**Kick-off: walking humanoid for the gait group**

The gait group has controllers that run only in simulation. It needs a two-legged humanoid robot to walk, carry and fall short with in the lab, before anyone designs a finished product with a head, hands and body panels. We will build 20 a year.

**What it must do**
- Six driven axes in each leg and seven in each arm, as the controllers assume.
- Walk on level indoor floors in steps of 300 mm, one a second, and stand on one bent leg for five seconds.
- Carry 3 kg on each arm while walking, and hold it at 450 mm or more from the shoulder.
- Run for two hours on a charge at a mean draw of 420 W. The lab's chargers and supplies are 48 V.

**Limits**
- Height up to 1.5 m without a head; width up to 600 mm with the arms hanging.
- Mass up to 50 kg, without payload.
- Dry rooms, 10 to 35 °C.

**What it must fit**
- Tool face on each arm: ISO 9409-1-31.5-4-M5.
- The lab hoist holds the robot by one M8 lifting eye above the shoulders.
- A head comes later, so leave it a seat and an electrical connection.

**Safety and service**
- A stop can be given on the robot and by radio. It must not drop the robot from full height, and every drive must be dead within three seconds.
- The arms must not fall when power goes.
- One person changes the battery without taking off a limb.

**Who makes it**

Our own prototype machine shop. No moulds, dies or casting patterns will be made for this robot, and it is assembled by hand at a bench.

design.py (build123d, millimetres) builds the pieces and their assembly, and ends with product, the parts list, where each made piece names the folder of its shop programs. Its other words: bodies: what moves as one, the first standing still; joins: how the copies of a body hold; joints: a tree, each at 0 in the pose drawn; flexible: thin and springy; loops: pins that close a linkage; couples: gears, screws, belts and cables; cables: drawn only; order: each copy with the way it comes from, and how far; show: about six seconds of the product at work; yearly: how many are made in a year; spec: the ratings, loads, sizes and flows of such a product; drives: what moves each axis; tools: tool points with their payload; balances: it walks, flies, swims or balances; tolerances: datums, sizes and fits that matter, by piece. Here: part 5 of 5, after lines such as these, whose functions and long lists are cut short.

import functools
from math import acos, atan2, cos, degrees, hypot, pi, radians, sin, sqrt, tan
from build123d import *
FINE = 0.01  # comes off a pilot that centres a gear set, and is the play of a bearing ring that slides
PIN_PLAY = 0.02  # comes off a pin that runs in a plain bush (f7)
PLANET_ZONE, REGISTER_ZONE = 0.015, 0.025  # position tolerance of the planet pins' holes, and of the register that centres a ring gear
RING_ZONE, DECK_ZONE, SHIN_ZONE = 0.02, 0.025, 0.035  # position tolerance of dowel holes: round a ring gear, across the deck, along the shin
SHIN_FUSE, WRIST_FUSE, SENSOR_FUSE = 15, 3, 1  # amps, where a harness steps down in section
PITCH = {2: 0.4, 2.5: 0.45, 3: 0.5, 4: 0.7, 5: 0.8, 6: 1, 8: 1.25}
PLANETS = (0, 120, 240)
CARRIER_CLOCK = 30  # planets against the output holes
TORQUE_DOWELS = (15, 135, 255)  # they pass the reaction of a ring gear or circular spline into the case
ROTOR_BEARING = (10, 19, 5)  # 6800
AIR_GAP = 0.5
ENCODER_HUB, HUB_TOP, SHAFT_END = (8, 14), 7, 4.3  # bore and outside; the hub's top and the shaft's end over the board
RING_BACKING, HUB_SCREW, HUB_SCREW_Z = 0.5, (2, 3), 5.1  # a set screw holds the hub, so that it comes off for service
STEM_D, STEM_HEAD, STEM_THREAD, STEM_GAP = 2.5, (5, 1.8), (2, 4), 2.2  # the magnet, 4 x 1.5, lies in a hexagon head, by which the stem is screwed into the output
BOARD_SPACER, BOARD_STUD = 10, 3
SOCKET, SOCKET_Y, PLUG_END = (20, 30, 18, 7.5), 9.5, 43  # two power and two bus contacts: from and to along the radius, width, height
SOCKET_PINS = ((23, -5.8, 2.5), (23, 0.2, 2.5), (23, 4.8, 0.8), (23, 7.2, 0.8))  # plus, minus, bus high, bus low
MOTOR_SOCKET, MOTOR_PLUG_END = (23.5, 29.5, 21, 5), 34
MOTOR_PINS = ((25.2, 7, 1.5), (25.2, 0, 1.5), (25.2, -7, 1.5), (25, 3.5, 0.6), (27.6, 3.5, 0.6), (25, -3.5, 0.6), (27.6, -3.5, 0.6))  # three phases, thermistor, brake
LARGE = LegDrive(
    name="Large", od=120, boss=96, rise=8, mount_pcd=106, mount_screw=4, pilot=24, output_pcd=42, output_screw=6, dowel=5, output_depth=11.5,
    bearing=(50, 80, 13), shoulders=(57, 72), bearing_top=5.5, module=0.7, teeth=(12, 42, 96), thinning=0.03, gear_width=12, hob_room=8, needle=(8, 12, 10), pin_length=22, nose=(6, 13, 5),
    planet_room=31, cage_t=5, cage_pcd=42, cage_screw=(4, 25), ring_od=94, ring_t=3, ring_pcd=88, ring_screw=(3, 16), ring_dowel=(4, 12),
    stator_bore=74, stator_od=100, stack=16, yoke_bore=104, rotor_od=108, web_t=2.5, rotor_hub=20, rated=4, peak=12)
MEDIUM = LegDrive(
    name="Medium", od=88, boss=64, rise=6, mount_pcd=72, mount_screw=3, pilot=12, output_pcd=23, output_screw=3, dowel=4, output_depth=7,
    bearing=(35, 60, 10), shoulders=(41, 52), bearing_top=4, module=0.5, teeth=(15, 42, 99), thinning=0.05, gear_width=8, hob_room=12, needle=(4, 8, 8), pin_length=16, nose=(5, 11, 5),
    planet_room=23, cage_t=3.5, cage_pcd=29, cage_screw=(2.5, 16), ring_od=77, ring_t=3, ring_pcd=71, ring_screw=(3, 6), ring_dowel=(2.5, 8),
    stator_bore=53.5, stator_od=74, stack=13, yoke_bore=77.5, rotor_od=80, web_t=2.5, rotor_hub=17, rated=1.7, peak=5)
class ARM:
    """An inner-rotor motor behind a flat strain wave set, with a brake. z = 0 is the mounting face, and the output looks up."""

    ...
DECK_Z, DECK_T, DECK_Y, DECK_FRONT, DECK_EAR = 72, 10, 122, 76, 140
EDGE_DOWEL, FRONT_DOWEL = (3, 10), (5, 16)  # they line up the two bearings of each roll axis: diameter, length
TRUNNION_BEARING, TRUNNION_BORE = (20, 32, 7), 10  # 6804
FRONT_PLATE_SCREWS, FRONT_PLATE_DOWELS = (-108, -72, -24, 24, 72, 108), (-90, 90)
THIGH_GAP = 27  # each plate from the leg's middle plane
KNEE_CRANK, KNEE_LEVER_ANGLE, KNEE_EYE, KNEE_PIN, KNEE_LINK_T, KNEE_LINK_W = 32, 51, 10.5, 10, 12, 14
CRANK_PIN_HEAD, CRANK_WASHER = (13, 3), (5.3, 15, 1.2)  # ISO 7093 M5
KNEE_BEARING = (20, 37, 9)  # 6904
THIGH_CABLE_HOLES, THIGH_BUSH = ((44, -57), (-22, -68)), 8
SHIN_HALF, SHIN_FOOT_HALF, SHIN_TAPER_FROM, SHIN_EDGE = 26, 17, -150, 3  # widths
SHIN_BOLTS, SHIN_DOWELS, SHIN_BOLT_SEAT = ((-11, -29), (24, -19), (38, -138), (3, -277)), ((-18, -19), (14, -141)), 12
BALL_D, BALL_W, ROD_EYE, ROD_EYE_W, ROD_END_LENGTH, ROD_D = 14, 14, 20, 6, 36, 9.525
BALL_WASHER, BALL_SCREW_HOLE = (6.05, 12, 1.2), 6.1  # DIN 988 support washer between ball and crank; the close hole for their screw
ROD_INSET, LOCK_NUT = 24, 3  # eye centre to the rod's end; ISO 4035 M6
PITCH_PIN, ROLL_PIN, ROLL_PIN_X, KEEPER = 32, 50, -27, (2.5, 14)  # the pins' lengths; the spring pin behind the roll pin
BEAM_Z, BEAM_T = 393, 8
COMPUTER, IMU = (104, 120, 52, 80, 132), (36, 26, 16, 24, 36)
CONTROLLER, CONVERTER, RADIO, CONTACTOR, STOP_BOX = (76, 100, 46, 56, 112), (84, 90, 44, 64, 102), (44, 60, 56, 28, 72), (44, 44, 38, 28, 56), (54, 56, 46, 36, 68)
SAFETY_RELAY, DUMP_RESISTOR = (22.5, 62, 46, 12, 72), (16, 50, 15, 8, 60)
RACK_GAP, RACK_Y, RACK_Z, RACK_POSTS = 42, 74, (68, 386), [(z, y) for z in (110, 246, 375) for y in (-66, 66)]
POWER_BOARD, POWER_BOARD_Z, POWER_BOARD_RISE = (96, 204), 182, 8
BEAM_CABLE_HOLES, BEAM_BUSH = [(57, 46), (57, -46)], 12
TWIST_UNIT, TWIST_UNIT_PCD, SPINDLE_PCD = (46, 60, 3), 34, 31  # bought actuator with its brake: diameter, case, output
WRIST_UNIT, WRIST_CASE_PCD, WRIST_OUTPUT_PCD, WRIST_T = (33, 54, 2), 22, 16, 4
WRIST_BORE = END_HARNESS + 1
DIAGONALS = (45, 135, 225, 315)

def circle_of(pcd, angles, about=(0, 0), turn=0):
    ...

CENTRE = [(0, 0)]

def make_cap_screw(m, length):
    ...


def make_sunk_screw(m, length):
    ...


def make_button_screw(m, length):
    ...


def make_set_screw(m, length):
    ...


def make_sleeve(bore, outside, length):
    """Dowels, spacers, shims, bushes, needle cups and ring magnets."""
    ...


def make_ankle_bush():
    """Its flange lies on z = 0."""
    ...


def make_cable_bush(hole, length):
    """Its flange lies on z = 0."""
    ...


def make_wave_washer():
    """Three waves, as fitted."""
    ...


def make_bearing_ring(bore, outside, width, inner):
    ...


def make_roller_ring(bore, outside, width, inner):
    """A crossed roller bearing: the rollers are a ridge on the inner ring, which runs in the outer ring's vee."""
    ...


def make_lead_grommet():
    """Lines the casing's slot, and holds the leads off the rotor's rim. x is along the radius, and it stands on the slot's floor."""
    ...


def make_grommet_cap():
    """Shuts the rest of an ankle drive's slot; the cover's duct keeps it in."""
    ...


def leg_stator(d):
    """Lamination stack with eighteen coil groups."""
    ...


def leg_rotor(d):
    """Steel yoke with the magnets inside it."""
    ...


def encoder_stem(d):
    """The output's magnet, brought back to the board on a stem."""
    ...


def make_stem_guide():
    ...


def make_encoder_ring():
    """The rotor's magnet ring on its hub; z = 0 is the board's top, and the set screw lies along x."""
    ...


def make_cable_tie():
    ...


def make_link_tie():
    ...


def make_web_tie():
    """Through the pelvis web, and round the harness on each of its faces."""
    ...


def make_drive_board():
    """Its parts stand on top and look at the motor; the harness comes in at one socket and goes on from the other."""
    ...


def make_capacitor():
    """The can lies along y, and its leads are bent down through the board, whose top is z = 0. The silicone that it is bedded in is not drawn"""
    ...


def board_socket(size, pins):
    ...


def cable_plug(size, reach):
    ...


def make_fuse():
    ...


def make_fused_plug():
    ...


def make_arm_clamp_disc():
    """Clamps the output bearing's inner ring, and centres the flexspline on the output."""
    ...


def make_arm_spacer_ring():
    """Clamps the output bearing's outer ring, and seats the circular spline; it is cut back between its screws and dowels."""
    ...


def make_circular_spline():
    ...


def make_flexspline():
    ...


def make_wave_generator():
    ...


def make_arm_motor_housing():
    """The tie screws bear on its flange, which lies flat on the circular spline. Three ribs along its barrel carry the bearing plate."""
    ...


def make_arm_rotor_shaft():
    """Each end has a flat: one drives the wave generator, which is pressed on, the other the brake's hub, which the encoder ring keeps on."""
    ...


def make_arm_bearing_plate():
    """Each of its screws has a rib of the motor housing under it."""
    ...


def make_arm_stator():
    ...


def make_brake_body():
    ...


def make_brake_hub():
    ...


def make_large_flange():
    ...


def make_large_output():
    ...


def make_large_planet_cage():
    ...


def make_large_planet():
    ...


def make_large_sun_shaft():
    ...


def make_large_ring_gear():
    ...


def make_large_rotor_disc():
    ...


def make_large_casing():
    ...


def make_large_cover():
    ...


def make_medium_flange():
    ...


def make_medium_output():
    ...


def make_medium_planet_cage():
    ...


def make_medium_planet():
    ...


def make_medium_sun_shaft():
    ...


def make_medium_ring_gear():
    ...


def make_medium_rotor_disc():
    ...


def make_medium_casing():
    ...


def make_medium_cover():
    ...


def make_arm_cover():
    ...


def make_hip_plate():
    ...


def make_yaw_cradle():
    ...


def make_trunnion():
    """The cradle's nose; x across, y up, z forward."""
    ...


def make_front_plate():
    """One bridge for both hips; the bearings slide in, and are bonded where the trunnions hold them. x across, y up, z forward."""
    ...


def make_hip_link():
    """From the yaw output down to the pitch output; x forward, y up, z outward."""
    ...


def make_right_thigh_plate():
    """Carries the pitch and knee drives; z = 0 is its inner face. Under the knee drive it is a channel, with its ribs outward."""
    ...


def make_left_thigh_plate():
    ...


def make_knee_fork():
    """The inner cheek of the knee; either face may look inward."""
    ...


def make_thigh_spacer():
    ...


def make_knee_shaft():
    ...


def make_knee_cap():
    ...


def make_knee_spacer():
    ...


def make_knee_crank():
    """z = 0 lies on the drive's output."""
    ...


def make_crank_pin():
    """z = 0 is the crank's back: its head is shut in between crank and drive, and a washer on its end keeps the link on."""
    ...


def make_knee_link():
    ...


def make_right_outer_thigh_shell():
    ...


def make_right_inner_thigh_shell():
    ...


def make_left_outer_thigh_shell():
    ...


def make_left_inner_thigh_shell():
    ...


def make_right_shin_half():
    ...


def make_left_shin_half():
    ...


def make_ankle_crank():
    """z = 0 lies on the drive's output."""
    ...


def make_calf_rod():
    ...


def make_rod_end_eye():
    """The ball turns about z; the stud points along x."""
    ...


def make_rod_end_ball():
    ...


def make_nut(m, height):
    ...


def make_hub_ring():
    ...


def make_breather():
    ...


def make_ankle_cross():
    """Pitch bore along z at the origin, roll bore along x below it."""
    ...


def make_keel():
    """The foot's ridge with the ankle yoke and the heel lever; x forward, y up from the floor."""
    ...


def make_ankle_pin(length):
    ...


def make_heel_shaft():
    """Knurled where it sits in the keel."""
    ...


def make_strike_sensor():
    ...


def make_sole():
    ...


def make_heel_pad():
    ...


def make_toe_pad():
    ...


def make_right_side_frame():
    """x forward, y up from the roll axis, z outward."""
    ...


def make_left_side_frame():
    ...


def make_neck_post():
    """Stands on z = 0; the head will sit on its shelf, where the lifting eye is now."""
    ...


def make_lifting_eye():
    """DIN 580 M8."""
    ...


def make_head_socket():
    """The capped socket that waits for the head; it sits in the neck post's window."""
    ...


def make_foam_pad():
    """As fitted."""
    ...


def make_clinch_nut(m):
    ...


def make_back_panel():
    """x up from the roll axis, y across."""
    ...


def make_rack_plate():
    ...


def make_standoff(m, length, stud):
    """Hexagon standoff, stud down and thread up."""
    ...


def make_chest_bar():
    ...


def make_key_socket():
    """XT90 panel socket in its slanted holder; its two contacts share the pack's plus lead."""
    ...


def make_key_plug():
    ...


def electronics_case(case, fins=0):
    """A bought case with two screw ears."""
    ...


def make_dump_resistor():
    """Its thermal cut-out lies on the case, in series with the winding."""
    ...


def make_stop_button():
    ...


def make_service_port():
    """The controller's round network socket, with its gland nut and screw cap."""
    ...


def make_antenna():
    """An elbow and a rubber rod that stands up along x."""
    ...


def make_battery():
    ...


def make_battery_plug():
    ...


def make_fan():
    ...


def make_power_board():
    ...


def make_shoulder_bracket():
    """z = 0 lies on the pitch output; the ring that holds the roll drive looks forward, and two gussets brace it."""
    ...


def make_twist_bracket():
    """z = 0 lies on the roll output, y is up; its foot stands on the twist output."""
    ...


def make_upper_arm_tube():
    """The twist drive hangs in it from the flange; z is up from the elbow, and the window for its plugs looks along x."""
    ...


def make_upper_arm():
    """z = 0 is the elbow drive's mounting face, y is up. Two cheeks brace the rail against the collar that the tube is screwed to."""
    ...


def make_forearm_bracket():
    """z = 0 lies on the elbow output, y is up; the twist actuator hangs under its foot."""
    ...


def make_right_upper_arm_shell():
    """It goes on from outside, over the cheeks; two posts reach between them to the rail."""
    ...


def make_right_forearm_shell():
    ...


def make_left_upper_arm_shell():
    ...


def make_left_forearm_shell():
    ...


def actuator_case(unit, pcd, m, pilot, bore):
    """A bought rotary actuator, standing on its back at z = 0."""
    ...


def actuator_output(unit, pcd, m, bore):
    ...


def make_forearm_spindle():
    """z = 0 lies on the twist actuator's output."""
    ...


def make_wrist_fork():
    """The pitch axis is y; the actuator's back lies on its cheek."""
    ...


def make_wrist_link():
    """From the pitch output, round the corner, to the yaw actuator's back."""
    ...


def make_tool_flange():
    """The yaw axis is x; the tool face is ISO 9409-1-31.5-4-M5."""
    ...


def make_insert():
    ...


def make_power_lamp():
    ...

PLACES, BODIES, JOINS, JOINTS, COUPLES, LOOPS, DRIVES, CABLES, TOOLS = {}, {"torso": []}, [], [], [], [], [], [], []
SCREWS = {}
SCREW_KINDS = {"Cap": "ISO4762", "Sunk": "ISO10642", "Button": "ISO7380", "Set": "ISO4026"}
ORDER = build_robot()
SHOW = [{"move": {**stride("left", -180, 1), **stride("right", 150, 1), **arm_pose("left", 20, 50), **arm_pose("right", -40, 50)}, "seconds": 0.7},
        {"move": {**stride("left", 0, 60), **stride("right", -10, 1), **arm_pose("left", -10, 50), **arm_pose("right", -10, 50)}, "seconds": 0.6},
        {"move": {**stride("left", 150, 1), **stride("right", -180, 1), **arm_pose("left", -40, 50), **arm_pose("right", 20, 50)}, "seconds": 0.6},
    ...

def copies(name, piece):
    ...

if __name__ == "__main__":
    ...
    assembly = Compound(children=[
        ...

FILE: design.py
        *copies("Arm rotor shaft", make_arm_rotor_shaft()),  # Arm rotor shaft
        *copies("Arm motor housing", make_arm_motor_housing()),  # Arm motor housing
        *copies("Arm bearing plate", make_arm_bearing_plate()),  # Arm bearing plate
        *copies("Arm clamp disc", make_arm_clamp_disc()),  # Arm clamp disc
        *copies("Arm spacer ring", make_arm_spacer_ring()),  # Arm spacer ring
        *copies("Drive board", make_drive_board()),  # Drive board
        *copies("Arm cover", make_arm_cover()),  # Arm cover
        *copies("Wrist link", make_wrist_link()),  # Wrist link
        *copies("Tool flange", make_tool_flange()),  # Tool flange
        *copies("Forearm bracket", make_forearm_bracket()),  # Forearm bracket
        *copies("Forearm spindle", make_forearm_spindle()),  # Forearm spindle
        *copies("Left upper arm shell", make_left_upper_arm_shell()),  # Left upper arm shell
        *copies("Wrist fork", make_wrist_fork()),  # Wrist fork
        *copies("Upper arm", make_upper_arm()),  # Upper arm
        *copies("Upper arm tube", make_upper_arm_tube()),  # Upper arm tube
        *copies("Twist bracket", make_twist_bracket()),  # Twist bracket
        *copies("Left forearm shell", make_left_forearm_shell()),  # Left forearm shell
        *copies("Shoulder bracket", make_shoulder_bracket()),  # Shoulder bracket
        *copies("Left side frame", make_left_side_frame()),  # Left side frame
        *copies("Right upper arm shell", make_right_upper_arm_shell()),  # Right upper arm shell
        *copies("Right forearm shell", make_right_forearm_shell()),  # Right forearm shell
        *copies("Right side frame", make_right_side_frame()),  # Right side frame
        *copies("Front plate", make_front_plate()),  # Front plate
        *copies("Large flange", make_large_flange()),  # Large flange
        *copies("Large output", make_large_output()),  # Large output
        *copies("Large sun shaft", make_large_sun_shaft()),  # Large sun shaft
        *copies("Large ring gear", make_large_ring_gear()),  # Large ring gear
        *copies("Large planet", make_large_planet()),  # Large planet
        *copies("Large rotor disc", make_large_rotor_disc()),  # Large rotor disc
        *copies("Large casing bright", make_large_casing()),  # Large casing bright
        *copies("Large planet cage", make_large_planet_cage()),  # Large planet cage
        *copies("Large cover bright", make_large_cover()),  # Large cover bright
        *copies("Large casing", make_large_casing()),  # Large casing
        *copies("Large cover", make_large_cover()),  # Large cover
        *copies("Trunnion", make_trunnion()),  # Trunnion
        *copies("Hip plate", make_hip_plate()),  # Hip plate
        *copies("Yaw cradle", make_yaw_cradle()),  # Yaw cradle
        *copies("Hip link", make_hip_link()),  # Hip link
        *copies("Keel", make_keel()),  # Keel
        *copies("Ankle cross", make_ankle_cross()),  # Ankle cross
        *copies("Sole", make_sole()),  # Sole
        *copies("Heel shaft", make_heel_shaft()),  # Heel shaft
        *copies("Heel pad", make_heel_pad()),  # Heel pad
        *copies("Toe pad", make_toe_pad()),  # Toe pad
        *copies("Knee shaft", make_knee_shaft()),  # Knee shaft
        *copies("Right shin half", make_right_shin_half()),  # Right shin half
        *copies("Medium flange", make_medium_flange()),  # Medium flange
        *copies("Medium output", make_medium_output()),  # Medium output
        *copies("Medium sun shaft", make_medium_sun_shaft()),  # Medium sun shaft
        *copies("Medium ring gear", make_medium_ring_gear()),  # Medium ring gear
        *copies("Medium planet", make_medium_planet()),  # Medium planet
        *copies("Medium rotor disc", make_medium_rotor_disc()),  # Medium rotor disc
        *copies("Medium casing", make_medium_casing()),  # Medium casing
        *copies("Medium planet cage", make_medium_planet_cage()),  # Medium planet cage
        *copies("Medium cover", make_medium_cover()),  # Medium cover
        *copies("Hub ring", make_hub_ring()),  # Hub ring
        *copies("Calf rod", make_calf_rod()),  # Calf rod
        *copies("Ankle crank", make_ankle_crank()),  # Ankle crank
        *copies("Left shin half", make_left_shin_half()),  # Left shin half
        *copies("Knee link", make_knee_link()),  # Knee link
        *copies("Knee spacer", make_knee_spacer()),  # Knee spacer
        *copies("Knee crank", make_knee_crank()),  # Knee crank
        *copies("Left thigh plate", make_left_thigh_plate()),  # Left thigh plate
        *copies("Crank pin", make_crank_pin()),  # Crank pin
        *copies("Thigh spacer", make_thigh_spacer()),  # Thigh spacer
        *copies("Knee cap", make_knee_cap()),  # Knee cap
        *copies("Knee fork", make_knee_fork()),  # Knee fork
        *copies("Left outer thigh shell", make_left_outer_thigh_shell()),  # Left outer thigh shell
        *copies("Left inner thigh shell", make_left_inner_thigh_shell()),  # Left inner thigh shell
        *copies("Right thigh plate", make_right_thigh_plate()),  # Right thigh plate
        *copies("Right outer thigh shell", make_right_outer_thigh_shell()),  # Right outer thigh shell
        *copies("Right inner thigh shell", make_right_inner_thigh_shell()),  # Right inner thigh shell
        *copies("Power board", make_power_board()),  # Power board
        *copies("Back panel", make_back_panel()),  # Back panel
        *copies("Rack plate", make_rack_plate()),  # Rack plate
        *copies("Neck post", make_neck_post()),  # Neck post
        *copies("Chest bar", make_chest_bar()),  # Chest bar
        *copies("Battery", make_battery()),  # Battery
        *copies("Foam pad", make_foam_pad()),  # Foam pad
        *copies("Clinch nut M3", make_clinch_nut(3)),  # Clinch nut M3
        *copies("Clinch nut M4", make_clinch_nut(4)),  # Clinch nut M4
        *copies("Flexspline", make_flexspline()),  # Flexspline
        *copies("Wave generator", make_wave_generator()),  # Wave generator
        *copies("Arm stator", make_arm_stator()),  # Arm stator
        *copies("Arm rotor", make_sleeve(ARM.rotor_bore, ARM.stator_bore - 2 * AIR_GAP, ARM.stack)),  # Arm rotor
        *copies("Bearing 10 outer ring", make_bearing_ring(*ROTOR_BEARING, False)),  # Bearing 10 outer ring
        *copies("Bearing 10 inner ring", make_bearing_ring(*ROTOR_BEARING, True)),  # Bearing 10 inner ring
        *copies("Roller bearing 30 outer ring", make_roller_ring(*ARM.bearing, False)),  # Roller bearing 30 outer ring
        *copies("Roller bearing 30 inner ring", make_roller_ring(*ARM.bearing, True)),  # Roller bearing 30 inner ring
        *copies("Circular spline", make_circular_spline()),  # Circular spline
        *copies("Lead sleeve", make_sleeve(ARM.lead_hole - 1.2, ARM.lead_hole, 3.6)),  # Lead sleeve
        *copies("Brake body", make_brake_body()),  # Brake body
        *copies("Brake hub", make_brake_hub()),  # Brake hub
        *copies("Encoder ring", make_encoder_ring()),  # Encoder ring
        *copies("Stem guide 2.5", make_stem_guide()),  # Stem guide 2.5
        *copies("Set screw M2x3", make_set_screw(*HUB_SCREW)),  # Set screw M2x3
        *copies("Bulk capacitor", make_capacitor()),  # Bulk capacitor
        *copies("Wave washer", make_wave_washer()),  # Wave washer
        *copies("Lead grommet", make_lead_grommet()),  # Lead grommet
        *copies("Grommet cap", make_grommet_cap()),  # Grommet cap
        *copies("Arm encoder stem", encoder_stem(ARM)),  # Arm encoder stem
        *copies("Drive socket", board_socket(SOCKET, SOCKET_PINS)),  # Drive socket
        *copies("Motor socket", board_socket(MOTOR_SOCKET, MOTOR_PINS)),  # Motor socket
        *copies("Motor plug", cable_plug(MOTOR_SOCKET, MOTOR_PLUG_END)),  # Motor plug
        *copies("Bus terminator", cable_plug(SOCKET, PLUG_END)),  # Bus terminator
        *copies("Pillar M3x18", make_standoff(3, ARM.spacer, BOARD_STUD)),  # Pillar M3x18
        *copies("Drive plug", cable_plug(SOCKET, PLUG_END)),  # Drive plug
        *copies("Wrist actuator case", actuator_case(WRIST_UNIT, WRIST_CASE_PCD, 2.5, 12, WRIST_BORE)),  # Wrist actuator case
        *copies("Wrist actuator output", actuator_output(WRIST_UNIT, WRIST_OUTPUT_PCD, 2.5, WRIST_BORE)),  # Wrist actuator output
        *copies("Forearm actuator case", actuator_case(TWIST_UNIT, TWIST_UNIT_PCD, 3, 20, 6)),  # Forearm actuator case
        *copies("Forearm actuator output", actuator_output(TWIST_UNIT, SPINDLE_PCD, 3, 6)),  # Forearm actuator output
        *copies("Insert M3", make_insert()),  # Insert M3
        *copies("Wrist sleeve", make_sleeve(5, 9, 1.9)),  # Wrist sleeve
        *copies("Computer", electronics_case(COMPUTER, 10)),  # Computer
        *copies("Inertial sensor", electronics_case(IMU)),  # Inertial sensor
        *copies("Cable bush 12", make_cable_bush(BEAM_BUSH, BEAM_T)),  # Cable bush 12
        *copies("Roller bearing 50 outer ring", make_roller_ring(*LARGE.bearing, False)),  # Roller bearing 50 outer ring
        *copies("Roller bearing 50 inner ring", make_roller_ring(*LARGE.bearing, True)),  # Roller bearing 50 inner ring
        *copies("Needle bearing 8", make_sleeve(*LARGE.needle)),  # Needle bearing 8
        *copies("Large stator", leg_stator(LARGE)),  # Large stator
        *copies("Large rotor", leg_rotor(LARGE)),  # Large rotor
        *copies("Bearing 6 outer ring", make_bearing_ring(*LARGE.nose, False)),  # Bearing 6 outer ring
        *copies("Bearing 6 inner ring", make_bearing_ring(*LARGE.nose, True)),  # Bearing 6 inner ring
        *copies("Large encoder stem", encoder_stem(LARGE)),  # Large encoder stem
        *copies("Pillar M3x10", make_standoff(3, BOARD_SPACER, BOARD_STUD)),  # Pillar M3x10
        *copies("Flanged bush 8", make_ankle_bush()),  # Flanged bush 8
        *copies("Ball washer", make_sleeve(*BALL_WASHER)),  # Ball washer
        *copies("Ankle roll pin", make_ankle_pin(ROLL_PIN)),  # Ankle roll pin
        *copies("Spring pin", make_sleeve(KEEPER[0] - 1, *KEEPER)),  # Spring pin

        *copies("Roller bearing 35 outer ring", make_roller_ring(*MEDIUM.bearing, False)),  # Roller bearing 35 outer ring
        *copies("Roller bearing 35 inner ring", make_roller_ring(*MEDIUM.bearing, True)),  # Roller bearing 35 inner ring
        *copies("Needle bearing 4", make_sleeve(*MEDIUM.needle)),  # Needle bearing 4
        *copies("Medium stator", leg_stator(MEDIUM)),  # Medium stator
        *copies("Medium rotor", leg_rotor(MEDIUM)),  # Medium rotor
        *copies("Bearing 5 outer ring", make_bearing_ring(*MEDIUM.nose, False)),  # Bearing 5 outer ring
        *copies("Bearing 5 inner ring", make_bearing_ring(*MEDIUM.nose, True)),  # Bearing 5 inner ring
        *copies("Medium encoder stem", encoder_stem(MEDIUM)),  # Medium encoder stem
        *copies("Breather", make_breather()),  # Breather
        *copies("Rod end eye", make_rod_end_eye()),  # Rod end eye
        *copies("Rod end ball", make_rod_end_ball()),  # Rod end ball
        *copies("Lock nut M6", make_nut(6, LOCK_NUT)),  # Lock nut M6
        *copies("Nut M6", make_nut(6, 5.2)),  # Nut M6
        *copies("Bearing 20x37 outer ring", make_bearing_ring(*KNEE_BEARING, False)),  # Bearing 20x37 outer ring
        *copies("Bearing 20x37 inner ring", make_bearing_ring(*KNEE_BEARING, True)),  # Bearing 20x37 inner ring
        *copies("Breather black", make_breather()),  # Breather black
        *copies("Bush 10x12", make_sleeve(KNEE_PIN + 0.02, KNEE_PIN + 2, KNEE_LINK_T)),  # Bush 10x12
        *copies("Ankle pitch pin", make_ankle_pin(PITCH_PIN)),  # Ankle pitch pin
        *copies("Cable bush 8", make_cable_bush(THIGH_BUSH, LARGE.rise)),  # Cable bush 8
        *copies("Shim 20x25", make_sleeve(20.1, 25, THIGH_GAP - SHIN_HALF)),  # Shim 20x25
        *copies("Crank washer", make_sleeve(*CRANK_WASHER)),  # Crank washer
        *copies("Bearing 20x32 outer ring", make_bearing_ring(*TRUNNION_BEARING, False)),  # Bearing 20x32 outer ring
        *copies("Bearing 20x32 inner ring", make_bearing_ring(*TRUNNION_BEARING, True)),  # Bearing 20x32 inner ring
        *copies("Standoff M3", make_standoff(3, POWER_BOARD_RISE, 5)),  # Standoff M3
        *copies("Power lamp", make_power_lamp()),  # Power lamp
        *copies("Limb plug", cable_plug(SOCKET, PLUG_END)),  # Limb plug
        *copies("Contactor", electronics_case(CONTACTOR)),  # Contactor
        *copies("Dump resistor", make_dump_resistor()),  # Dump resistor
        *copies("Safety relay", electronics_case(SAFETY_RELAY)),  # Safety relay
        *copies("Strike sensor", make_strike_sensor()),  # Strike sensor
        *copies("Cable tie", make_cable_tie()),  # Cable tie
        *copies("Link tie", make_link_tie()),  # Link tie
        *copies("Web tie", make_web_tie()),  # Web tie
        *copies("Fused plug", make_fused_plug()),  # Fused plug
        *copies("Fuse 15 A", make_fuse()),  # Fuse 15 A
        *copies("Fuse 3 A", make_fuse()),  # Fuse 3 A
        *copies("Fuse 1 A", make_fuse()),  # Fuse 1 A
        *copies("Fan", make_fan()),  # Fan
        *copies("Standoff M4", make_standoff(4, RACK_GAP, 6)),  # Standoff M4
        *copies("Motion controller", electronics_case(CONTROLLER, 8)),  # Motion controller
        *copies("Stop station", electronics_case(STOP_BOX)),  # Stop station
        *copies("Stop button", make_stop_button()),  # Stop button
        *copies("Converter", electronics_case(CONVERTER, 9)),  # Converter
        *copies("Stop radio", electronics_case(RADIO)),  # Stop radio
        *copies("Antenna", make_antenna()),  # Antenna
        *copies("Service port", make_service_port()),  # Service port
        *copies("Key socket", make_key_socket()),  # Key socket
        *copies("Key plug", make_key_plug()),  # Key plug
        *copies("Head socket", make_head_socket()),  # Head socket
        *copies("Lifting eye", make_lifting_eye()),  # Lifting eye
        *copies("Battery plug", make_battery_plug()),  # Battery plug
        *copies("Cap screw M4x12", make_cap_screw(4, 12)),  # Cap screw M4x12
        *copies("Cap screw M4x10", make_cap_screw(4, 10)),  # Cap screw M4x10
        *copies("Cap screw M3x25", make_cap_screw(3, 25)),  # Cap screw M3x25
        *copies("Dowel 3x20", make_sleeve(0, *ARM.spline_dowel)),  # Dowel 3x20
        *copies("Dowel 4x12", make_sleeve(0, *LARGE.ring_dowel)),  # Dowel 4x12
        *copies("Dowel 2.5x8", make_sleeve(0, *MEDIUM.ring_dowel)),  # Dowel 2.5x8
        *copies("Cap screw M2.5x12", make_cap_screw(2.5, 12)),  # Cap screw M2.5x12
        *copies("Cap screw M3x8", make_cap_screw(3, 8)),  # Cap screw M3x8
        *copies("Dowel 3x6", make_sleeve(0, 3, 6)),  # Dowel 3x6
        *copies("Cap screw M4x8", make_cap_screw(4, 8)),  # Cap screw M4x8
        *copies("Sunk screw M2.5x8", make_sunk_screw(2.5, 8)),  # Sunk screw M2.5x8
        *copies("Cap screw M3x14", make_cap_screw(3, 14)),  # Cap screw M3x14
        *copies("Cap screw M3x10", make_cap_screw(3, 10)),  # Cap screw M3x10
        *copies("Sunk screw M3x10", make_sunk_screw(3, 10)),  # Sunk screw M3x10
        *copies("Cap screw M2.5x10", make_cap_screw(2.5, 10)),  # Cap screw M2.5x10
        *copies("Sunk screw M4x16", make_sunk_screw(4, 16)),  # Sunk screw M4x16
        *copies("Sunk screw M4x10", make_sunk_screw(4, 10)),  # Sunk screw M4x10
        *copies("Cap screw M3x6", make_cap_screw(3, 6)),  # Cap screw M3x6
        *copies("Pivot pin 8x22", make_sleeve(0, 8, 22)),  # Pivot pin 8x22
        *copies("Cap screw M4x25", make_cap_screw(4, 25)),  # Cap screw M4x25
        *copies("Cap screw M3x16", make_cap_screw(3, 16)),  # Cap screw M3x16
        *copies("Sunk screw M3x8", make_sunk_screw(3, 8)),  # Sunk screw M3x8
        *copies("Dowel 5x10", make_sleeve(0, 5, 10)),  # Dowel 5x10
        *copies("Cap screw M6x16", make_cap_screw(6, 16)),  # Cap screw M6x16
        *copies("Cap screw M6x20", make_cap_screw(6, 20)),  # Cap screw M6x20
        *copies("Sunk screw M4x12", make_sunk_screw(4, 12)),  # Sunk screw M4x12
        *copies("Pivot pin 4x16", make_sleeve(0, 4, 16)),  # Pivot pin 4x16
        *copies("Cap screw M2.5x16", make_cap_screw(2.5, 16)),  # Cap screw M2.5x16
        *copies("Dowel 4x8", make_sleeve(0, 4, 8)),  # Dowel 4x8
        *copies("Sunk screw M6x30", make_sunk_screw(6, 30)),  # Sunk screw M6x30
        *copies("Button screw M6x25", make_button_screw(6, 25)),  # Button screw M6x25
        *copies("Dowel 5x16", make_sleeve(0, 5, 16)),  # Dowel 5x16
        *copies("Knee lever pin", make_sleeve(0, KNEE_PIN - PIN_PLAY, 40)),  # Knee lever pin
        *copies("Dowel 3x10", make_sleeve(0, *EDGE_DOWEL)),  # Dowel 3x10
        *copies("Button screw M5x8", make_button_screw(5, 8)),  # Button screw M5x8
        *copies("Cap screw M4x20", make_cap_screw(4, 20)),  # Cap screw M4x20
        *copies("Sunk screw M8x25", make_sunk_screw(8, 25)),  # Sunk screw M8x25
        *copies("Sunk screw M6x16", make_sunk_screw(6, 16)),  # Sunk screw M6x16
        *copies("Button screw M8x20", make_button_screw(8, 20)),  # Button screw M8x20
        *copies("Cap screw M4x16", make_cap_screw(4, 16)),  # Cap screw M4x16
        *copies("Cap screw M5x16", make_cap_screw(5, 16)),  # Cap screw M5x16
        *copies("Button screw M3x10", make_button_screw(3, 10)),  # Button screw M3x10
        *copies("Button screw M3x8", make_button_screw(3, 8)),  # Button screw M3x8
        *copies("Button screw M3x6", make_button_screw(3, 6)),  # Button screw M3x6
    ])

AL6061, AL7075, SHEET, STEEL, GEAR_STEEL = "aluminium 6061-T6", "aluminium 7075-T6", "aluminium 5052-H32", "alloy steel 42CrMo4", "case-hardening steel 16MnCr5"
BLACK, BRIGHT, NYLON = "black anodised", "aluminium", "black plastic"


def made(folder, material, finish):
    return {"folder": folder, "material": material, "finish": finish}


def bought(name, material, finish, grams=None, threads=None):
    return {"bought": name, "material": material, "finish": finish, **({"grams": grams} if grams else {}), **({"threads": threads} if threads else {})}


def thread(m, start, end, male=False):
    return {"male": male, "d": m, "pitch": PITCH[m], "from": list(start), "to": list(end)}


def face_threads(m, pcd, z, depth):
    return [thread(m, (x, y, z), (x, y, z + depth)) for x, y in circle_of(pcd, DIAGONALS)]


def bought_stem(d, size):
    m, length = STEM_THREAD
    return bought(f"diametric encoder magnet 4 mm on a screw-in stem, {size}", "stainless steel", "steel", threads=[thread(m, (0, 0, d.stem_seat), (0, 0, d.stem_seat + length), True)])


def placed(spots, z, zone, **size):
    """The position tolerance of round features, by a point on each one's axis."""
    return [{"at": [x, y, z], "position": zone, **size} for x, y in spots]


def drive_positions(d):
    dowels, pins = circle_of(d.ring_pcd, TORQUE_DOWELS), circle_of(2 * d.orbit, PLANETS, turn=CARRIER_CLOCK)
    register = (d.flange_back + d.bearing_back) / 2
    return {f"{d.name} flange": placed(dowels, d.flange_back + 1, RING_ZONE) + placed(CENTRE, register, REGISTER_ZONE, d=d.bearing[1] + FINE),
            f"{d.name} ring gear": placed(dowels, d.flange_back - 1, RING_ZONE) + placed(CENTRE, register, REGISTER_ZONE, d=d.bearing[1]),
            f"{d.name} output": placed(pins, d.pin_start + d.pin_length - 1, PLANET_ZONE),
            f"{d.name} planet cage": placed(pins, d.pin_start + 1, PLANET_ZONE)}


POSITIONS = {
    **drive_positions(LARGE),
    **drive_positions(MEDIUM),
    "Deck": placed([(DECK_FRONT - 2, y) for y in FRONT_PLATE_DOWELS], DECK_T / 2, DECK_ZONE),
    "Front plate": placed([(y, DECK_Z + DECK_T / 2) for y in FRONT_PLATE_DOWELS], 2, DECK_ZONE),
    "Right shin half": placed(SHIN_DOWELS, 2, SHIN_ZONE),
    "Left shin half": placed(SHIN_DOWELS, -2, SHIN_ZONE),
}

product = {
    "name": "XPeng PX5 humanoid, bare walking prototype",
    "yearly": 20,
    "pieces": {
        "Large flange": made("large_flange", AL6061, BLACK),
        "Large output": made("large_output", AL7075, BRIGHT),
        "Large planet cage": made("large_planet_cage", AL7075, BRIGHT),
        "Large planet": made("large_planet", GEAR_STEEL, "steel"),
        "Large sun shaft": made("large_sun_shaft", GEAR_STEEL, "steel"),
        "Large ring gear": made("large_ring_gear", STEEL, "steel"),
        "Large rotor disc": made("large_rotor_disc", AL7075, BRIGHT),
        "Large casing": made("large_casing", AL6061, BLACK),
        "Large cover": made("large_cover", "PA12", NYLON),
        "Medium flange": made("medium_flange", AL6061, BLACK),
        "Medium output": made("medium_output", AL7075, BRIGHT),
        "Medium planet cage": made("medium_planet_cage", AL7075, BRIGHT),
        "Medium planet": made("medium_planet", GEAR_STEEL, "steel"),
        "Medium sun shaft": made("medium_sun_shaft", GEAR_STEEL, "steel"),
        "Medium ring gear": made("medium_ring_gear", STEEL, "steel"),
        "Medium rotor disc": made("medium_rotor_disc", AL7075, BRIGHT),
        "Medium casing": made("medium_casing", AL6061, BLACK),
        "Medium cover": made("medium_cover", "PA12", NYLON),
        "Large casing bright": made("large_casing", AL6061, BRIGHT),
        "Large cover bright": made("large_cover", "PA12", "light grey plastic"),
        "Arm cover": made("arm_cover", "PA12", NYLON),
        "Arm housing": made("arm_housing", AL6061, BLACK),
        "Arm output": made("arm_output", AL7075, BRIGHT),
        "Arm clamp disc": made("arm_clamp_disc", AL7075, BRIGHT),
        "Arm spacer ring": made("arm_spacer_ring", AL6061, BRIGHT),
        "Arm motor housing": made("arm_motor_housing", AL6061, BLACK),
        "Arm rotor shaft": made("arm_rotor_shaft", AL7075, BRIGHT),
        "Arm bearing plate": made("arm_bearing_plate", AL6061, BRIGHT),
        "Drive board": made("drive_board", "FR4", "green"),
        "Power board": made("power_board", "FR4", "green"),
        "Hip plate": made("hip_plate", AL7075, BLACK),
        "Yaw cradle": made("yaw_cradle", AL7075, BLACK),
        "Trunnion": made("trunnion", AL7075, BLACK),
        "Front plate": made("front_plate", AL6061, BLACK),
        "Deck": made("deck", AL7075, BLACK),
        "Pelvis web": made("pelvis_web", AL6061, BLACK),
        "Hip link": made("hip_link", AL7075, BLACK),
        "Right thigh plate": made("right_thigh_plate", AL7075, BLACK),
        "Left thigh plate": made("left_thigh_plate", AL7075, BLACK),
        "Knee fork": made("knee_fork", AL7075, BLACK),
        "Thigh spacer": made("thigh_spacer", AL6061, BLACK),
        "Knee shaft": made("knee_shaft", AL7075, BRIGHT),
        "Knee cap": made("knee_cap", AL7075, BLACK),
        "Knee spacer": made("knee_spacer", AL7075, BRIGHT),
        "Knee crank": made("knee_crank", AL7075, BLACK),
        "Crank pin": made("crank_pin", STEEL, "steel"),
        "Knee link": made("knee_link", AL7075, BLACK),
        "Right outer thigh shell": made("right_outer_thigh_shell", "PA12", NYLON),
        "Right inner thigh shell": made("right_inner_thigh_shell", "PA12", NYLON),
        "Right upper arm shell": made("right_upper_arm_shell", "PA12", NYLON),
        "Right forearm shell": made("right_forearm_shell", "PA12", NYLON),
        "Left outer thigh shell": made("left_outer_thigh_shell", "PA12", NYLON),
        "Left inner thigh shell": made("left_inner_thigh_shell", "PA12", NYLON),
        "Left upper arm shell": made("left_upper_arm_shell", "PA12", NYLON),
        "Left forearm shell": made("left_forearm_shell", "PA12", NYLON),
        "Right shin half": made("right_shin_half", AL7075, BLACK),
        "Left shin half": made("left_shin_half", AL7075, BLACK),
        "Ankle crank": made("ankle_crank", AL7075, BLACK),
        "Calf rod": made("calf_rod", AL7075, BLACK),
        "Hub ring": made("hub_ring", AL6061, BRIGHT),
        "Ankle cross": made("ankle_cross", AL7075, BLACK),
        "Keel": made("keel", AL7075, BLACK),
        "Heel shaft": made("heel_shaft", STEEL, "blackened steel"),
        "Sole": made("sole", AL7075, BLACK),
        "Heel pad": made("heel_pad", "rubber NR", "dark grey rubber"),
        "Toe pad": made("toe_pad", "rubber NR", "dark grey rubber"),
        "Right side frame": made("right_side_frame", AL6061, BLACK),
        "Left side frame": made("left_side_frame", AL6061, BLACK),
        "Shoulder beam": made("shoulder_beam", AL6061, BLACK),
        "Neck post": made("neck_post", AL6061, BLACK),
        "Battery strap": made("battery_strap", SHEET, BLACK),
        "Tray": made("tray", SHEET, BLACK),
        "Back panel": made("back_panel", SHEET, BLACK),
        "Rack plate": made("rack_plate", SHEET, BRIGHT),
        "Chest bar": made("chest_bar", SHEET, BLACK),
        "Shoulder bracket": made("shoulder_bracket", AL7075, BLACK),
        "Twist bracket": made("twist_bracket", AL7075, BLACK),
        "Upper arm": made("upper_arm", AL7075, BLACK),
        "Upper arm tube": made("upper_arm_tube", AL6061, BLACK),
        "Forearm bracket": made("forearm_bracket", AL7075, BLACK),
        "Forearm spindle": made("forearm_spindle", AL7075, BLACK),
        "Wrist fork": made("wrist_fork", AL7075, BLACK),
        "Wrist link": made("wrist_link", AL7075, BLACK),
        "Tool flange": made("tool_flange", AL7075, BLACK),
        "Large stator": bought("frameless outer-rotor motor 100 x 16 with winding thermistor, 4 N m, 12 N m peak, 48 V", "laminated steel and copper", "copper", 430),
        "Large rotor": bought("frameless outer-rotor motor 100 x 16 with winding thermistor, 4 N m, 12 N m peak, 48 V", "steel ring with neodymium magnets", "nickel", 190),
        "Large encoder stem": bought_stem(LARGE, "large"),
        "Medium stator": bought("frameless outer-rotor motor 74 x 13 with winding thermistor, 1.7 N m, 5 N m peak, 48 V", "laminated steel and copper", "copper", 193),
        "Medium rotor": bought("frameless outer-rotor motor 74 x 13 with winding thermistor, 1.7 N m, 5 N m peak, 48 V", "steel ring with neodymium magnets", "nickel", 108),
        "Medium encoder stem": bought_stem(MEDIUM, "medium"),
        "Roller bearing 50 outer ring": bought("sealed crossed roller bearing RB5013UU", "bearing steel", "steel", 150),
        "Roller bearing 30 outer ring": bought("sealed crossed roller bearing RB3010UU", "bearing steel", "steel", 72),
        "Roller bearing 35 outer ring": bought("sealed crossed roller bearing RB3510UU", "bearing steel", "steel", 79),
        "Bearing 6 outer ring": {"bought": "BEARING 686"},
        "Bearing 5 outer ring": {"bought": "BEARING 685"},
        "Bearing 10 outer ring": {"bought": "BEARING 6800"},
        "Bearing 20x32 outer ring": {"bought": "BEARING 6804"},
        "Bearing 20x37 outer ring": bought("sealed ball bearing 6904-2RS, 20 x 37 x 9", "bearing steel", "steel"),
        "Roller bearing 50 inner ring": bought("sealed crossed roller bearing RB5013UU", "bearing steel", "steel", 115),
        "Roller bearing 30 inner ring": bought("sealed crossed roller bearing RB3010UU", "bearing steel", "steel", 46),
        "Roller bearing 35 inner ring": bought("sealed crossed roller bearing RB3510UU", "bearing steel", "steel", 53),
        "Bearing 6 inner ring": {"bought": "BEARING 686"},
        "Bearing 5 inner ring": {"bought": "BEARING 685"},
        "Bearing 10 inner ring": {"bought": "BEARING 6800"},
        "Bearing 20x32 inner ring": {"bought": "BEARING 6804"},
        "Bearing 20x37 inner ring": bought("sealed ball bearing 6904-2RS, 20 x 37 x 9", "bearing steel", "steel"),
        "Needle bearing 8": bought("needle roller bearing 8 x 12 x 10", "bearing steel", "steel", 3),
        "Needle bearing 4": bought("needle roller bearing 4 x 8 x 8", "bearing steel", "steel", 1.6),
        "Encoder ring": bought("multipole encoder ring 22 x 14 x 1.5, 7 pole pairs, on an 8 mm hub", "neodymium on aluminium", "nickel", 3.8,
                               [thread(HUB_SCREW[0], (ENCODER_HUB[1] / 2, 0, HUB_SCREW_Z), (ENCODER_HUB[0] / 2, 0, HUB_SCREW_Z))]),
        "Stem guide 2.5": bought("polymer plain bush 2.5 x 4 x 3", "acetal (POM)", "dark grey plastic"),
        "Bulk capacitor": bought("polymer electrolytic capacitor 56 uF 80 V, 8 x 16, 30 milliohm", "aluminium can", "aluminium", 1.3),
        "Wave washer": {**bought("wave spring washer for a 19 mm bearing, 18.6 x 15.3 x 0.25, 1.6 free, 25 N at 1", "spring steel", "blackened steel", 0.17), "flexible": True},
        "Lead grommet": bought("open rubber grommet for a 10 mm slot", "rubber", "black rubber"),
        "Grommet cap": bought("rubber blanking piece for a 10 mm slot", "rubber", "black rubber"),
        **{f"Pillar M3x{n}": bought(f"male-female hexagon pillar M3 x {n}, short stud", "aluminium", "aluminium", threads=[thread(3, (0, 0, 0), (0, 0, -BOARD_STUD), True), thread(3, (0, 0, n), (0, 0, n - 5.5))])
           for n in (BOARD_SPACER, ARM.spacer)},
        "Drive socket": bought("keyed board socket, 2 power and 2 bus contacts, 30 A, 60 A peak", "PA6", "black plastic", 3),
        "Drive plug": bought("latching cable plug, 2 power and 2 bus crimp contacts, 30 A, 60 A peak", "PA6", "black plastic", 3),
        "Limb plug": bought("latching cable plug, 2 power and 2 bus crimp contacts, 30 A, 60 A peak, white", "PA6", "white plastic", 3),
        "Fused plug": bought("latching cable plug, 2 power and 2 bus crimp contacts, 30 A, with a fuse holder in its plus line", "PA6", "black plastic", 3),
        **{f"Fuse {amps} A": bought(f"miniature ceramic fuse 2410, {amps} A, 65 V DC", "ceramic", "white plastic", 0.1) for amps in (SHIN_FUSE, WRIST_FUSE, SENSOR_FUSE)},
        "Bus terminator": bought("latching end plug with a 120 ohm bus terminator", "PA6", "black plastic", 2),
        "Motor socket": bought("keyed board socket, 3 power and 4 signal contacts, 20 A, 40 A peak", "PA6", "black plastic", 1.6),
        "Motor plug": bought("latching cable plug, 3 power and 4 signal crimp contacts, 20 A, 40 A peak", "PA6", "black plastic", 1.6),
        "Strike sensor": bought("foot-strike accelerometer with CAN port and bus terminator, 48 V 0.3 W", "potted PA6 case", "black plastic", 3),
        **{tie: {**bought("cable tie 2.5 x 100", "PA6", "black plastic", 0.2), "flexible": True} for tie in ("Cable tie", "Link tie", "Web tie")},
        "Circular spline": bought("strain wave reducer, flat cup set 20 with dowel holes, 100 to 1, 28 N m, 57 N m peak", "alloy steel", "steel", 72),
        "Flexspline": bought("strain wave reducer, flat cup set 20 with dowel holes, 100 to 1, 28 N m, 57 N m peak", "alloy steel", "steel", 24),
        "Wave generator": bought("strain wave reducer, flat cup set 20 with dowel holes, 100 to 1, 28 N m, 57 N m peak", "alloy steel", "steel", 48),
        "Arm stator": bought("frameless inner-rotor motor 50 x 14 with winding thermistor, 0.42 N m, 1.3 N m peak, 48 V", "laminated steel and copper", "copper", 110),
        "Arm rotor": bought("frameless inner-rotor motor 50 x 14 with winding thermistor, 0.42 N m, 1.3 N m peak, 48 V", "steel ring with neodymium magnets", "nickel", 40),
        "Arm encoder stem": bought_stem(ARM, "long"),
        "Brake body": bought("slim spring-applied brake 39 x 12, 0.32 N m, 48 V 5 W", "steel", "zinc steel", 55),
        "Brake hub": bought("slim spring-applied brake 39 x 12, 0.32 N m, 48 V 5 W", "steel", "steel", 6),
        "Flanged bush 8": bought("flanged composite bush 8 x 10 x 9.5, flange 15", "steel lined with bronze and PTFE", "bronze"),
        "Ball washer": bought("hardened support washer DIN 988 6 x 12 x 1.2", "spring steel", "steel"),
        "Bush 10x12": bought("PTFE-lined plain bush 10 x 12 x 12", "bronze", "bronze"),
        "Shim 20x25": bought("shim washer 20 x 25 x 1", "steel", "steel"),
        "Rod end eye": bought("high-misalignment rod end M6, 28 degrees, 6 kN", "steel", "blackened steel", threads=[thread(6, (ROD_END_LENGTH, 0, 0), (ROD_EYE / 2 + 2, 0, 0), True)]),
        "Rod end ball": bought("high-misalignment rod end M6, 28 degrees, 6 kN", "bearing steel", "chrome"),
        "Lock nut M6": {"bought": "ISO4035 M6"},
        "Nut M6": {"bought": "ISO4032 M6", "finish": "zinc steel"},
        "Breather": bought("bonded breather plug 4 mm", "stainless steel", "stainless steel"),
        "Breather black": bought("bonded breather plug 4 mm, black", "PA6", "black plastic"),
        "Insert M3": {"bought": "INSERT M3x4"},
        "Clinch nut M3": {"bought": "CLINCH M3"},
        "Standoff M3": bought("male-female hexagon pillar M3", "brass", "nickel", threads=[thread(3, (0, 0, 0), (0, 0, -5), True), thread(3, (0, 0, POWER_BOARD_RISE), (0, 0, POWER_BOARD_RISE - 5.5))]),
        "Clinch nut M4": {"bought": "CLINCH M4"},
        "Standoff M4": bought("male-female hexagon pillar M4", "aluminium", "aluminium", threads=[thread(4, (0, 0, 0), (0, 0, -6), True), thread(4, (0, 0, RACK_GAP), (0, 0, RACK_GAP - 7.0))]),
        "Forearm actuator case": bought("hollow servo actuator 46 x 63 with driver, encoder and 4 N m spring brake, 5 N m, 11 N m peak, 48 V", "aluminium and steel", "black paint", 255, face_threads(3, TWIST_UNIT_PCD, 0, 7.5)),
        "Forearm actuator output": bought("hollow servo actuator 46 x 63 with driver, encoder and 4 N m spring brake, 5 N m, 11 N m peak, 48 V", "steel", "steel", 35, face_threads(3, SPINDLE_PCD, sum(TWIST_UNIT[1:]), -6.5)),
        "Wrist actuator case": bought("miniature servo actuator 33 x 56 with driver, encoder, 4 N m spring brake and switched bus terminator, 3 N m, 7 N m peak, 48 V", "aluminium and steel", "black paint", 150, face_threads(2.5, WRIST_CASE_PCD, 0, 6.25)),
        "Wrist actuator output": bought("miniature servo actuator 33 x 56 with driver, encoder, 4 N m spring brake and switched bus terminator, 3 N m, 7 N m peak, 48 V", "steel", "steel", 18, face_threads(2.5, WRIST_OUTPUT_PCD, sum(WRIST_UNIT[1:]), -5.5)),
        "Battery": bought("lithium-ion battery pack 13S4P, 48 V, 18 Ah, with protection board, thermistor, 80 A fuse and XT90 socket", "cells in an ABS V0 case", "black plastic", 4100),
        "Battery plug": bought("cable plug XT90, 90 A", "PA6", "#d8d0b8 plastic", 12),
        "Foam pad": bought("self-adhesive foam pad 20 x 20 x 5", "EPDM foam", "black rubber", 0.4),
        "Ankle pitch pin": bought("hardened and ground pivot pin 8 g6 x 32, both ends tapped", "hardened steel", "steel", threads=[thread(5, (0, 0, 0), (0, 0, 10)), thread(5, (0, 0, PITCH_PIN), (0, 0, PITCH_PIN - 10))]),
        "Ankle roll pin": bought("hardened and ground pivot pin 8 g6 x 50, both ends tapped", "hardened steel", "steel", threads=[thread(5, (0, 0, 0), (0, 0, 10)), thread(5, (0, 0, ROLL_PIN), (0, 0, ROLL_PIN - 10))]),
        "Knee lever pin": bought("hardened and ground pivot pin 10 f7 x 40", "hardened steel", "steel"),
        "Spring pin": bought("slotted spring pin ISO 8752 2.5 x 14", "spring steel", "blackened steel"),
        "Crank washer": bought("large washer ISO 7093 M5", "steel", "zinc steel"),
        "Computer": bought("embedded computer 24 V 45 W", "aluminium case", "black paint", 560),
        "Inertial sensor": bought("inertial measurement unit, USB 5 V 0.5 W", "aluminium case", "aluminium", 25),
        "Motion controller": bought("real-time controller with four CAN FD buses, 24 V 12 W", "aluminium case", "aluminium", 300),
        "Service port": bought("real-time controller with four CAN FD buses, 24 V 12 W", "nickel-plated brass", "nickel", 14),
        "Converter": bought("DC converter 48 V to 24 V, 120 W", "aluminium case", "grey paint", 380),
        "Contactor": bought("DC contactor 100 A with precharge stage and mirror contact, coil 24 V 2 W with diode", "PBT case", "black plastic", 140),
        "Safety relay": bought("two-channel safety relay with monitored reset, feedback input and delayed contacts, 24 V 2 W", "PA6 case", "black plastic", 95),
        "Dump resistor": bought("wirewound resistor in an aluminium case, 6.8 ohm 50 W, 1 kJ pulse, with a 110 C thermal cut-out for 60 V DC 10 A", "aluminium case", "aluminium", 35),
        "Stop station": bought("emergency stop station, two break contacts, 24 V 3 A", "PC case", "black plastic", 90),
        "Stop button": bought("emergency stop station, two break contacts, 24 V 3 A", "PA6", "#8c1a14 plastic", 15),
        "Stop radio": bought("radio stop receiver with two stop contacts, reset contact and antenna, 24 V 1 W", "aluminium case", "aluminium", 110),
        "Antenna": bought("radio stop receiver with two stop contacts, reset contact and antenna, 24 V 1 W", "PA6", "black plastic", 12),
        "Fan": bought("axial fan 40 x 10, 48 V 1.5 W", "PBT", "black plastic", 14),
        "Power lamp": bought("red LED 5 mm, 10 mA", "epoxy", "red plastic"),
        "Key socket": bought("panel socket XT90, 90 A, in a slanted holder", "PA6", "black plastic", 16),
        "Key plug": bought("anti-spark plug XT90-S, 90 A, with hood", "PA6", "#e8b020 plastic", 24),
        "Head socket": bought("capped head connector, 24 V 3 A", "PA6", "#a04a40 plastic", 12),
        "Lifting eye": bought("stainless lifting eye M8, 140 kg", "stainless steel", "stainless steel", threads=[thread(8, (0, 0, 0), (0, 0, -13), True)]),
        "Cable bush 8": bought("rubber cable bush for an 8 mm hole", "rubber", "black rubber"),
        "Cable bush 12": bought("rubber cable bush for a 12 mm hole", "rubber", "black rubber"),
        "Lead sleeve": bought("silicone cable bush for a 4 mm hole", "silicone", "white rubber"),
        "Wrist sleeve": bought("rubber cable bush for a 9 mm hole", "rubber", "black rubber"),
        **{piece: {"bought": f"{SCREW_KINDS[kind]} M{m}x{length}", **({"finish": "stainless steel"} if (kind, m) in (("Button", 6), ("Set", 2)) else {})} for piece, (kind, m, length) in SCREWS.items()},
        **{piece: {"bought": f"ISO2338 {piece.split()[-1]}"} for piece in PLACES if piece.startswith("Dowel")},
        **{piece: bought(f"hardened and ground bearing pin {piece.split()[-1]}, h6", "hardened steel", "steel") for piece in PLACES if piece.startswith("Pivot pin")},
    },
    "tolerances": {piece: {"general": "ISO 2768-mK", "features": features} for piece, features in POSITIONS.items()},
    "bodies": BODIES,
    # Dowels, bushes and the inner rings of ball bearings are drawn at their nominal size, and grip by their tolerance class
    "joins": JOINS,
    "joints": JOINTS,
    "loops": LOOPS,
    "couples": COUPLES,
    # Both ankle motors work both ankle axes: each axis names one of them, and is rated with both at work
    # An arm drive's peak is what its reducer bears; its board limits the motor's current to that.
    "drives": DRIVES,
    "tools": TOOLS,
    # 48 V pack rail, behind the pack's 80 A fuse: pack plug -> yellow key plug -> contactor -> power board; the return runs from the power board to the pack plug.
    # 48 V limb rails, six branches on the power board. Each drive has two sockets, so that a harness runs from one plug to the next, with the CAN FD pair in it:
    #   hip, 30 A fuse, 2.5 mm2: hip roll, hip yaw, bus terminator. Both drives at peak power take 50 A, which fuse, wire and plugs bear for the second that it lasts.
    #   thigh, 30 A fuse, 2.5 mm2: knee, hip pitch; then a 15 A fuse and 1.5 mm2: outer ankle, inner ankle; then a 1 A fuse and 0.25 mm2: strike sensor.
    #     It takes 20 A at rated load, and the controller caps it at 55 A for a second, of which the ankles get 25 A at most.
    #   arm, 15 A fuse, 0.8 mm2: shoulder pitch, shoulder roll, twist, elbow; then a 3 A fuse and 0.25 mm2: the three bought actuators.
    #   The fuse of each thinner harness lies in the plug that it starts from. The controller caps all branches together at the pack's 80 A.
    #   A leg's two branches are one bus, with 120 ohm in the hip's end plug and in the strike sensor; an arm's bus has them on the power board and in its last actuator.
    #   The crimp contacts are threaded through the bushes, and then clicked into their plugs.
    # Each drive board switches its own motor (three red leads, 33 A peak on a large drive) and brake (two blue leads), and reads the winding's thermistor (white pair); they share one keyed plug.
    #   It lowers the current as winding or bridge grows hot. One encoder chip reads the rotor's ring, the other the output's magnet.
    #   Torque is taken from three shunts, each with Kelvin tracks to its amplifier.
    #   Each bridge has 112 uF of bulk capacitors beside its ceramics. A pull-down on the brake's switch sets the brake whenever the processor lets go of it.
    # Braking energy goes back into the pack; when the pack is full or cut off, the power board's chopper puts up to 490 W into the dump resistor.
    #   It goes on at 58.0 V and off at 56.8 V, 2.2 V over a full pack; a fuse and a thermal cut-out on the resistor lie in series with it.
    # 48 V service rail, 5 A: a second lead from the contactor's input -> its fuse and its own two-way header on the power board -> converter.
    # 24 V logic rail, 5 A: the converter supplies the motion controller, and through it computer, inertial sensor and head socket.
    # Stop circuit (yellow leads), 24 V, two channels: radio and stop button -> safety relay -> contactor coil, with the mirror contact fed back.
    #   The relay tells the controller at once, which crouches the robot and sets the arms' brakes; 2 s later it cuts all drives, whatever the controller does.
    #   It stays off until it is reset from the radio's handset; the logic stays on.
    # The fans take 48 V from the power board behind a 1 A fuse; the four CAN pairs reach the controller through its eight-way header.
    # Harnesses and the leads between bought cases hold both poles in one jacket, and the cases' own plugs are not drawn
    "cables": CABLES,
    "order": ORDER,
    "show": SHOW,
    # The leg drives have no brakes: the robot crouches under control at a stop, and is seated or hung by its lifting eye before it is switched off.
    "balances": True,
    "spec": {"grams": 39000, "volts": 48, "watts": 420, "run_hours": 2},
}
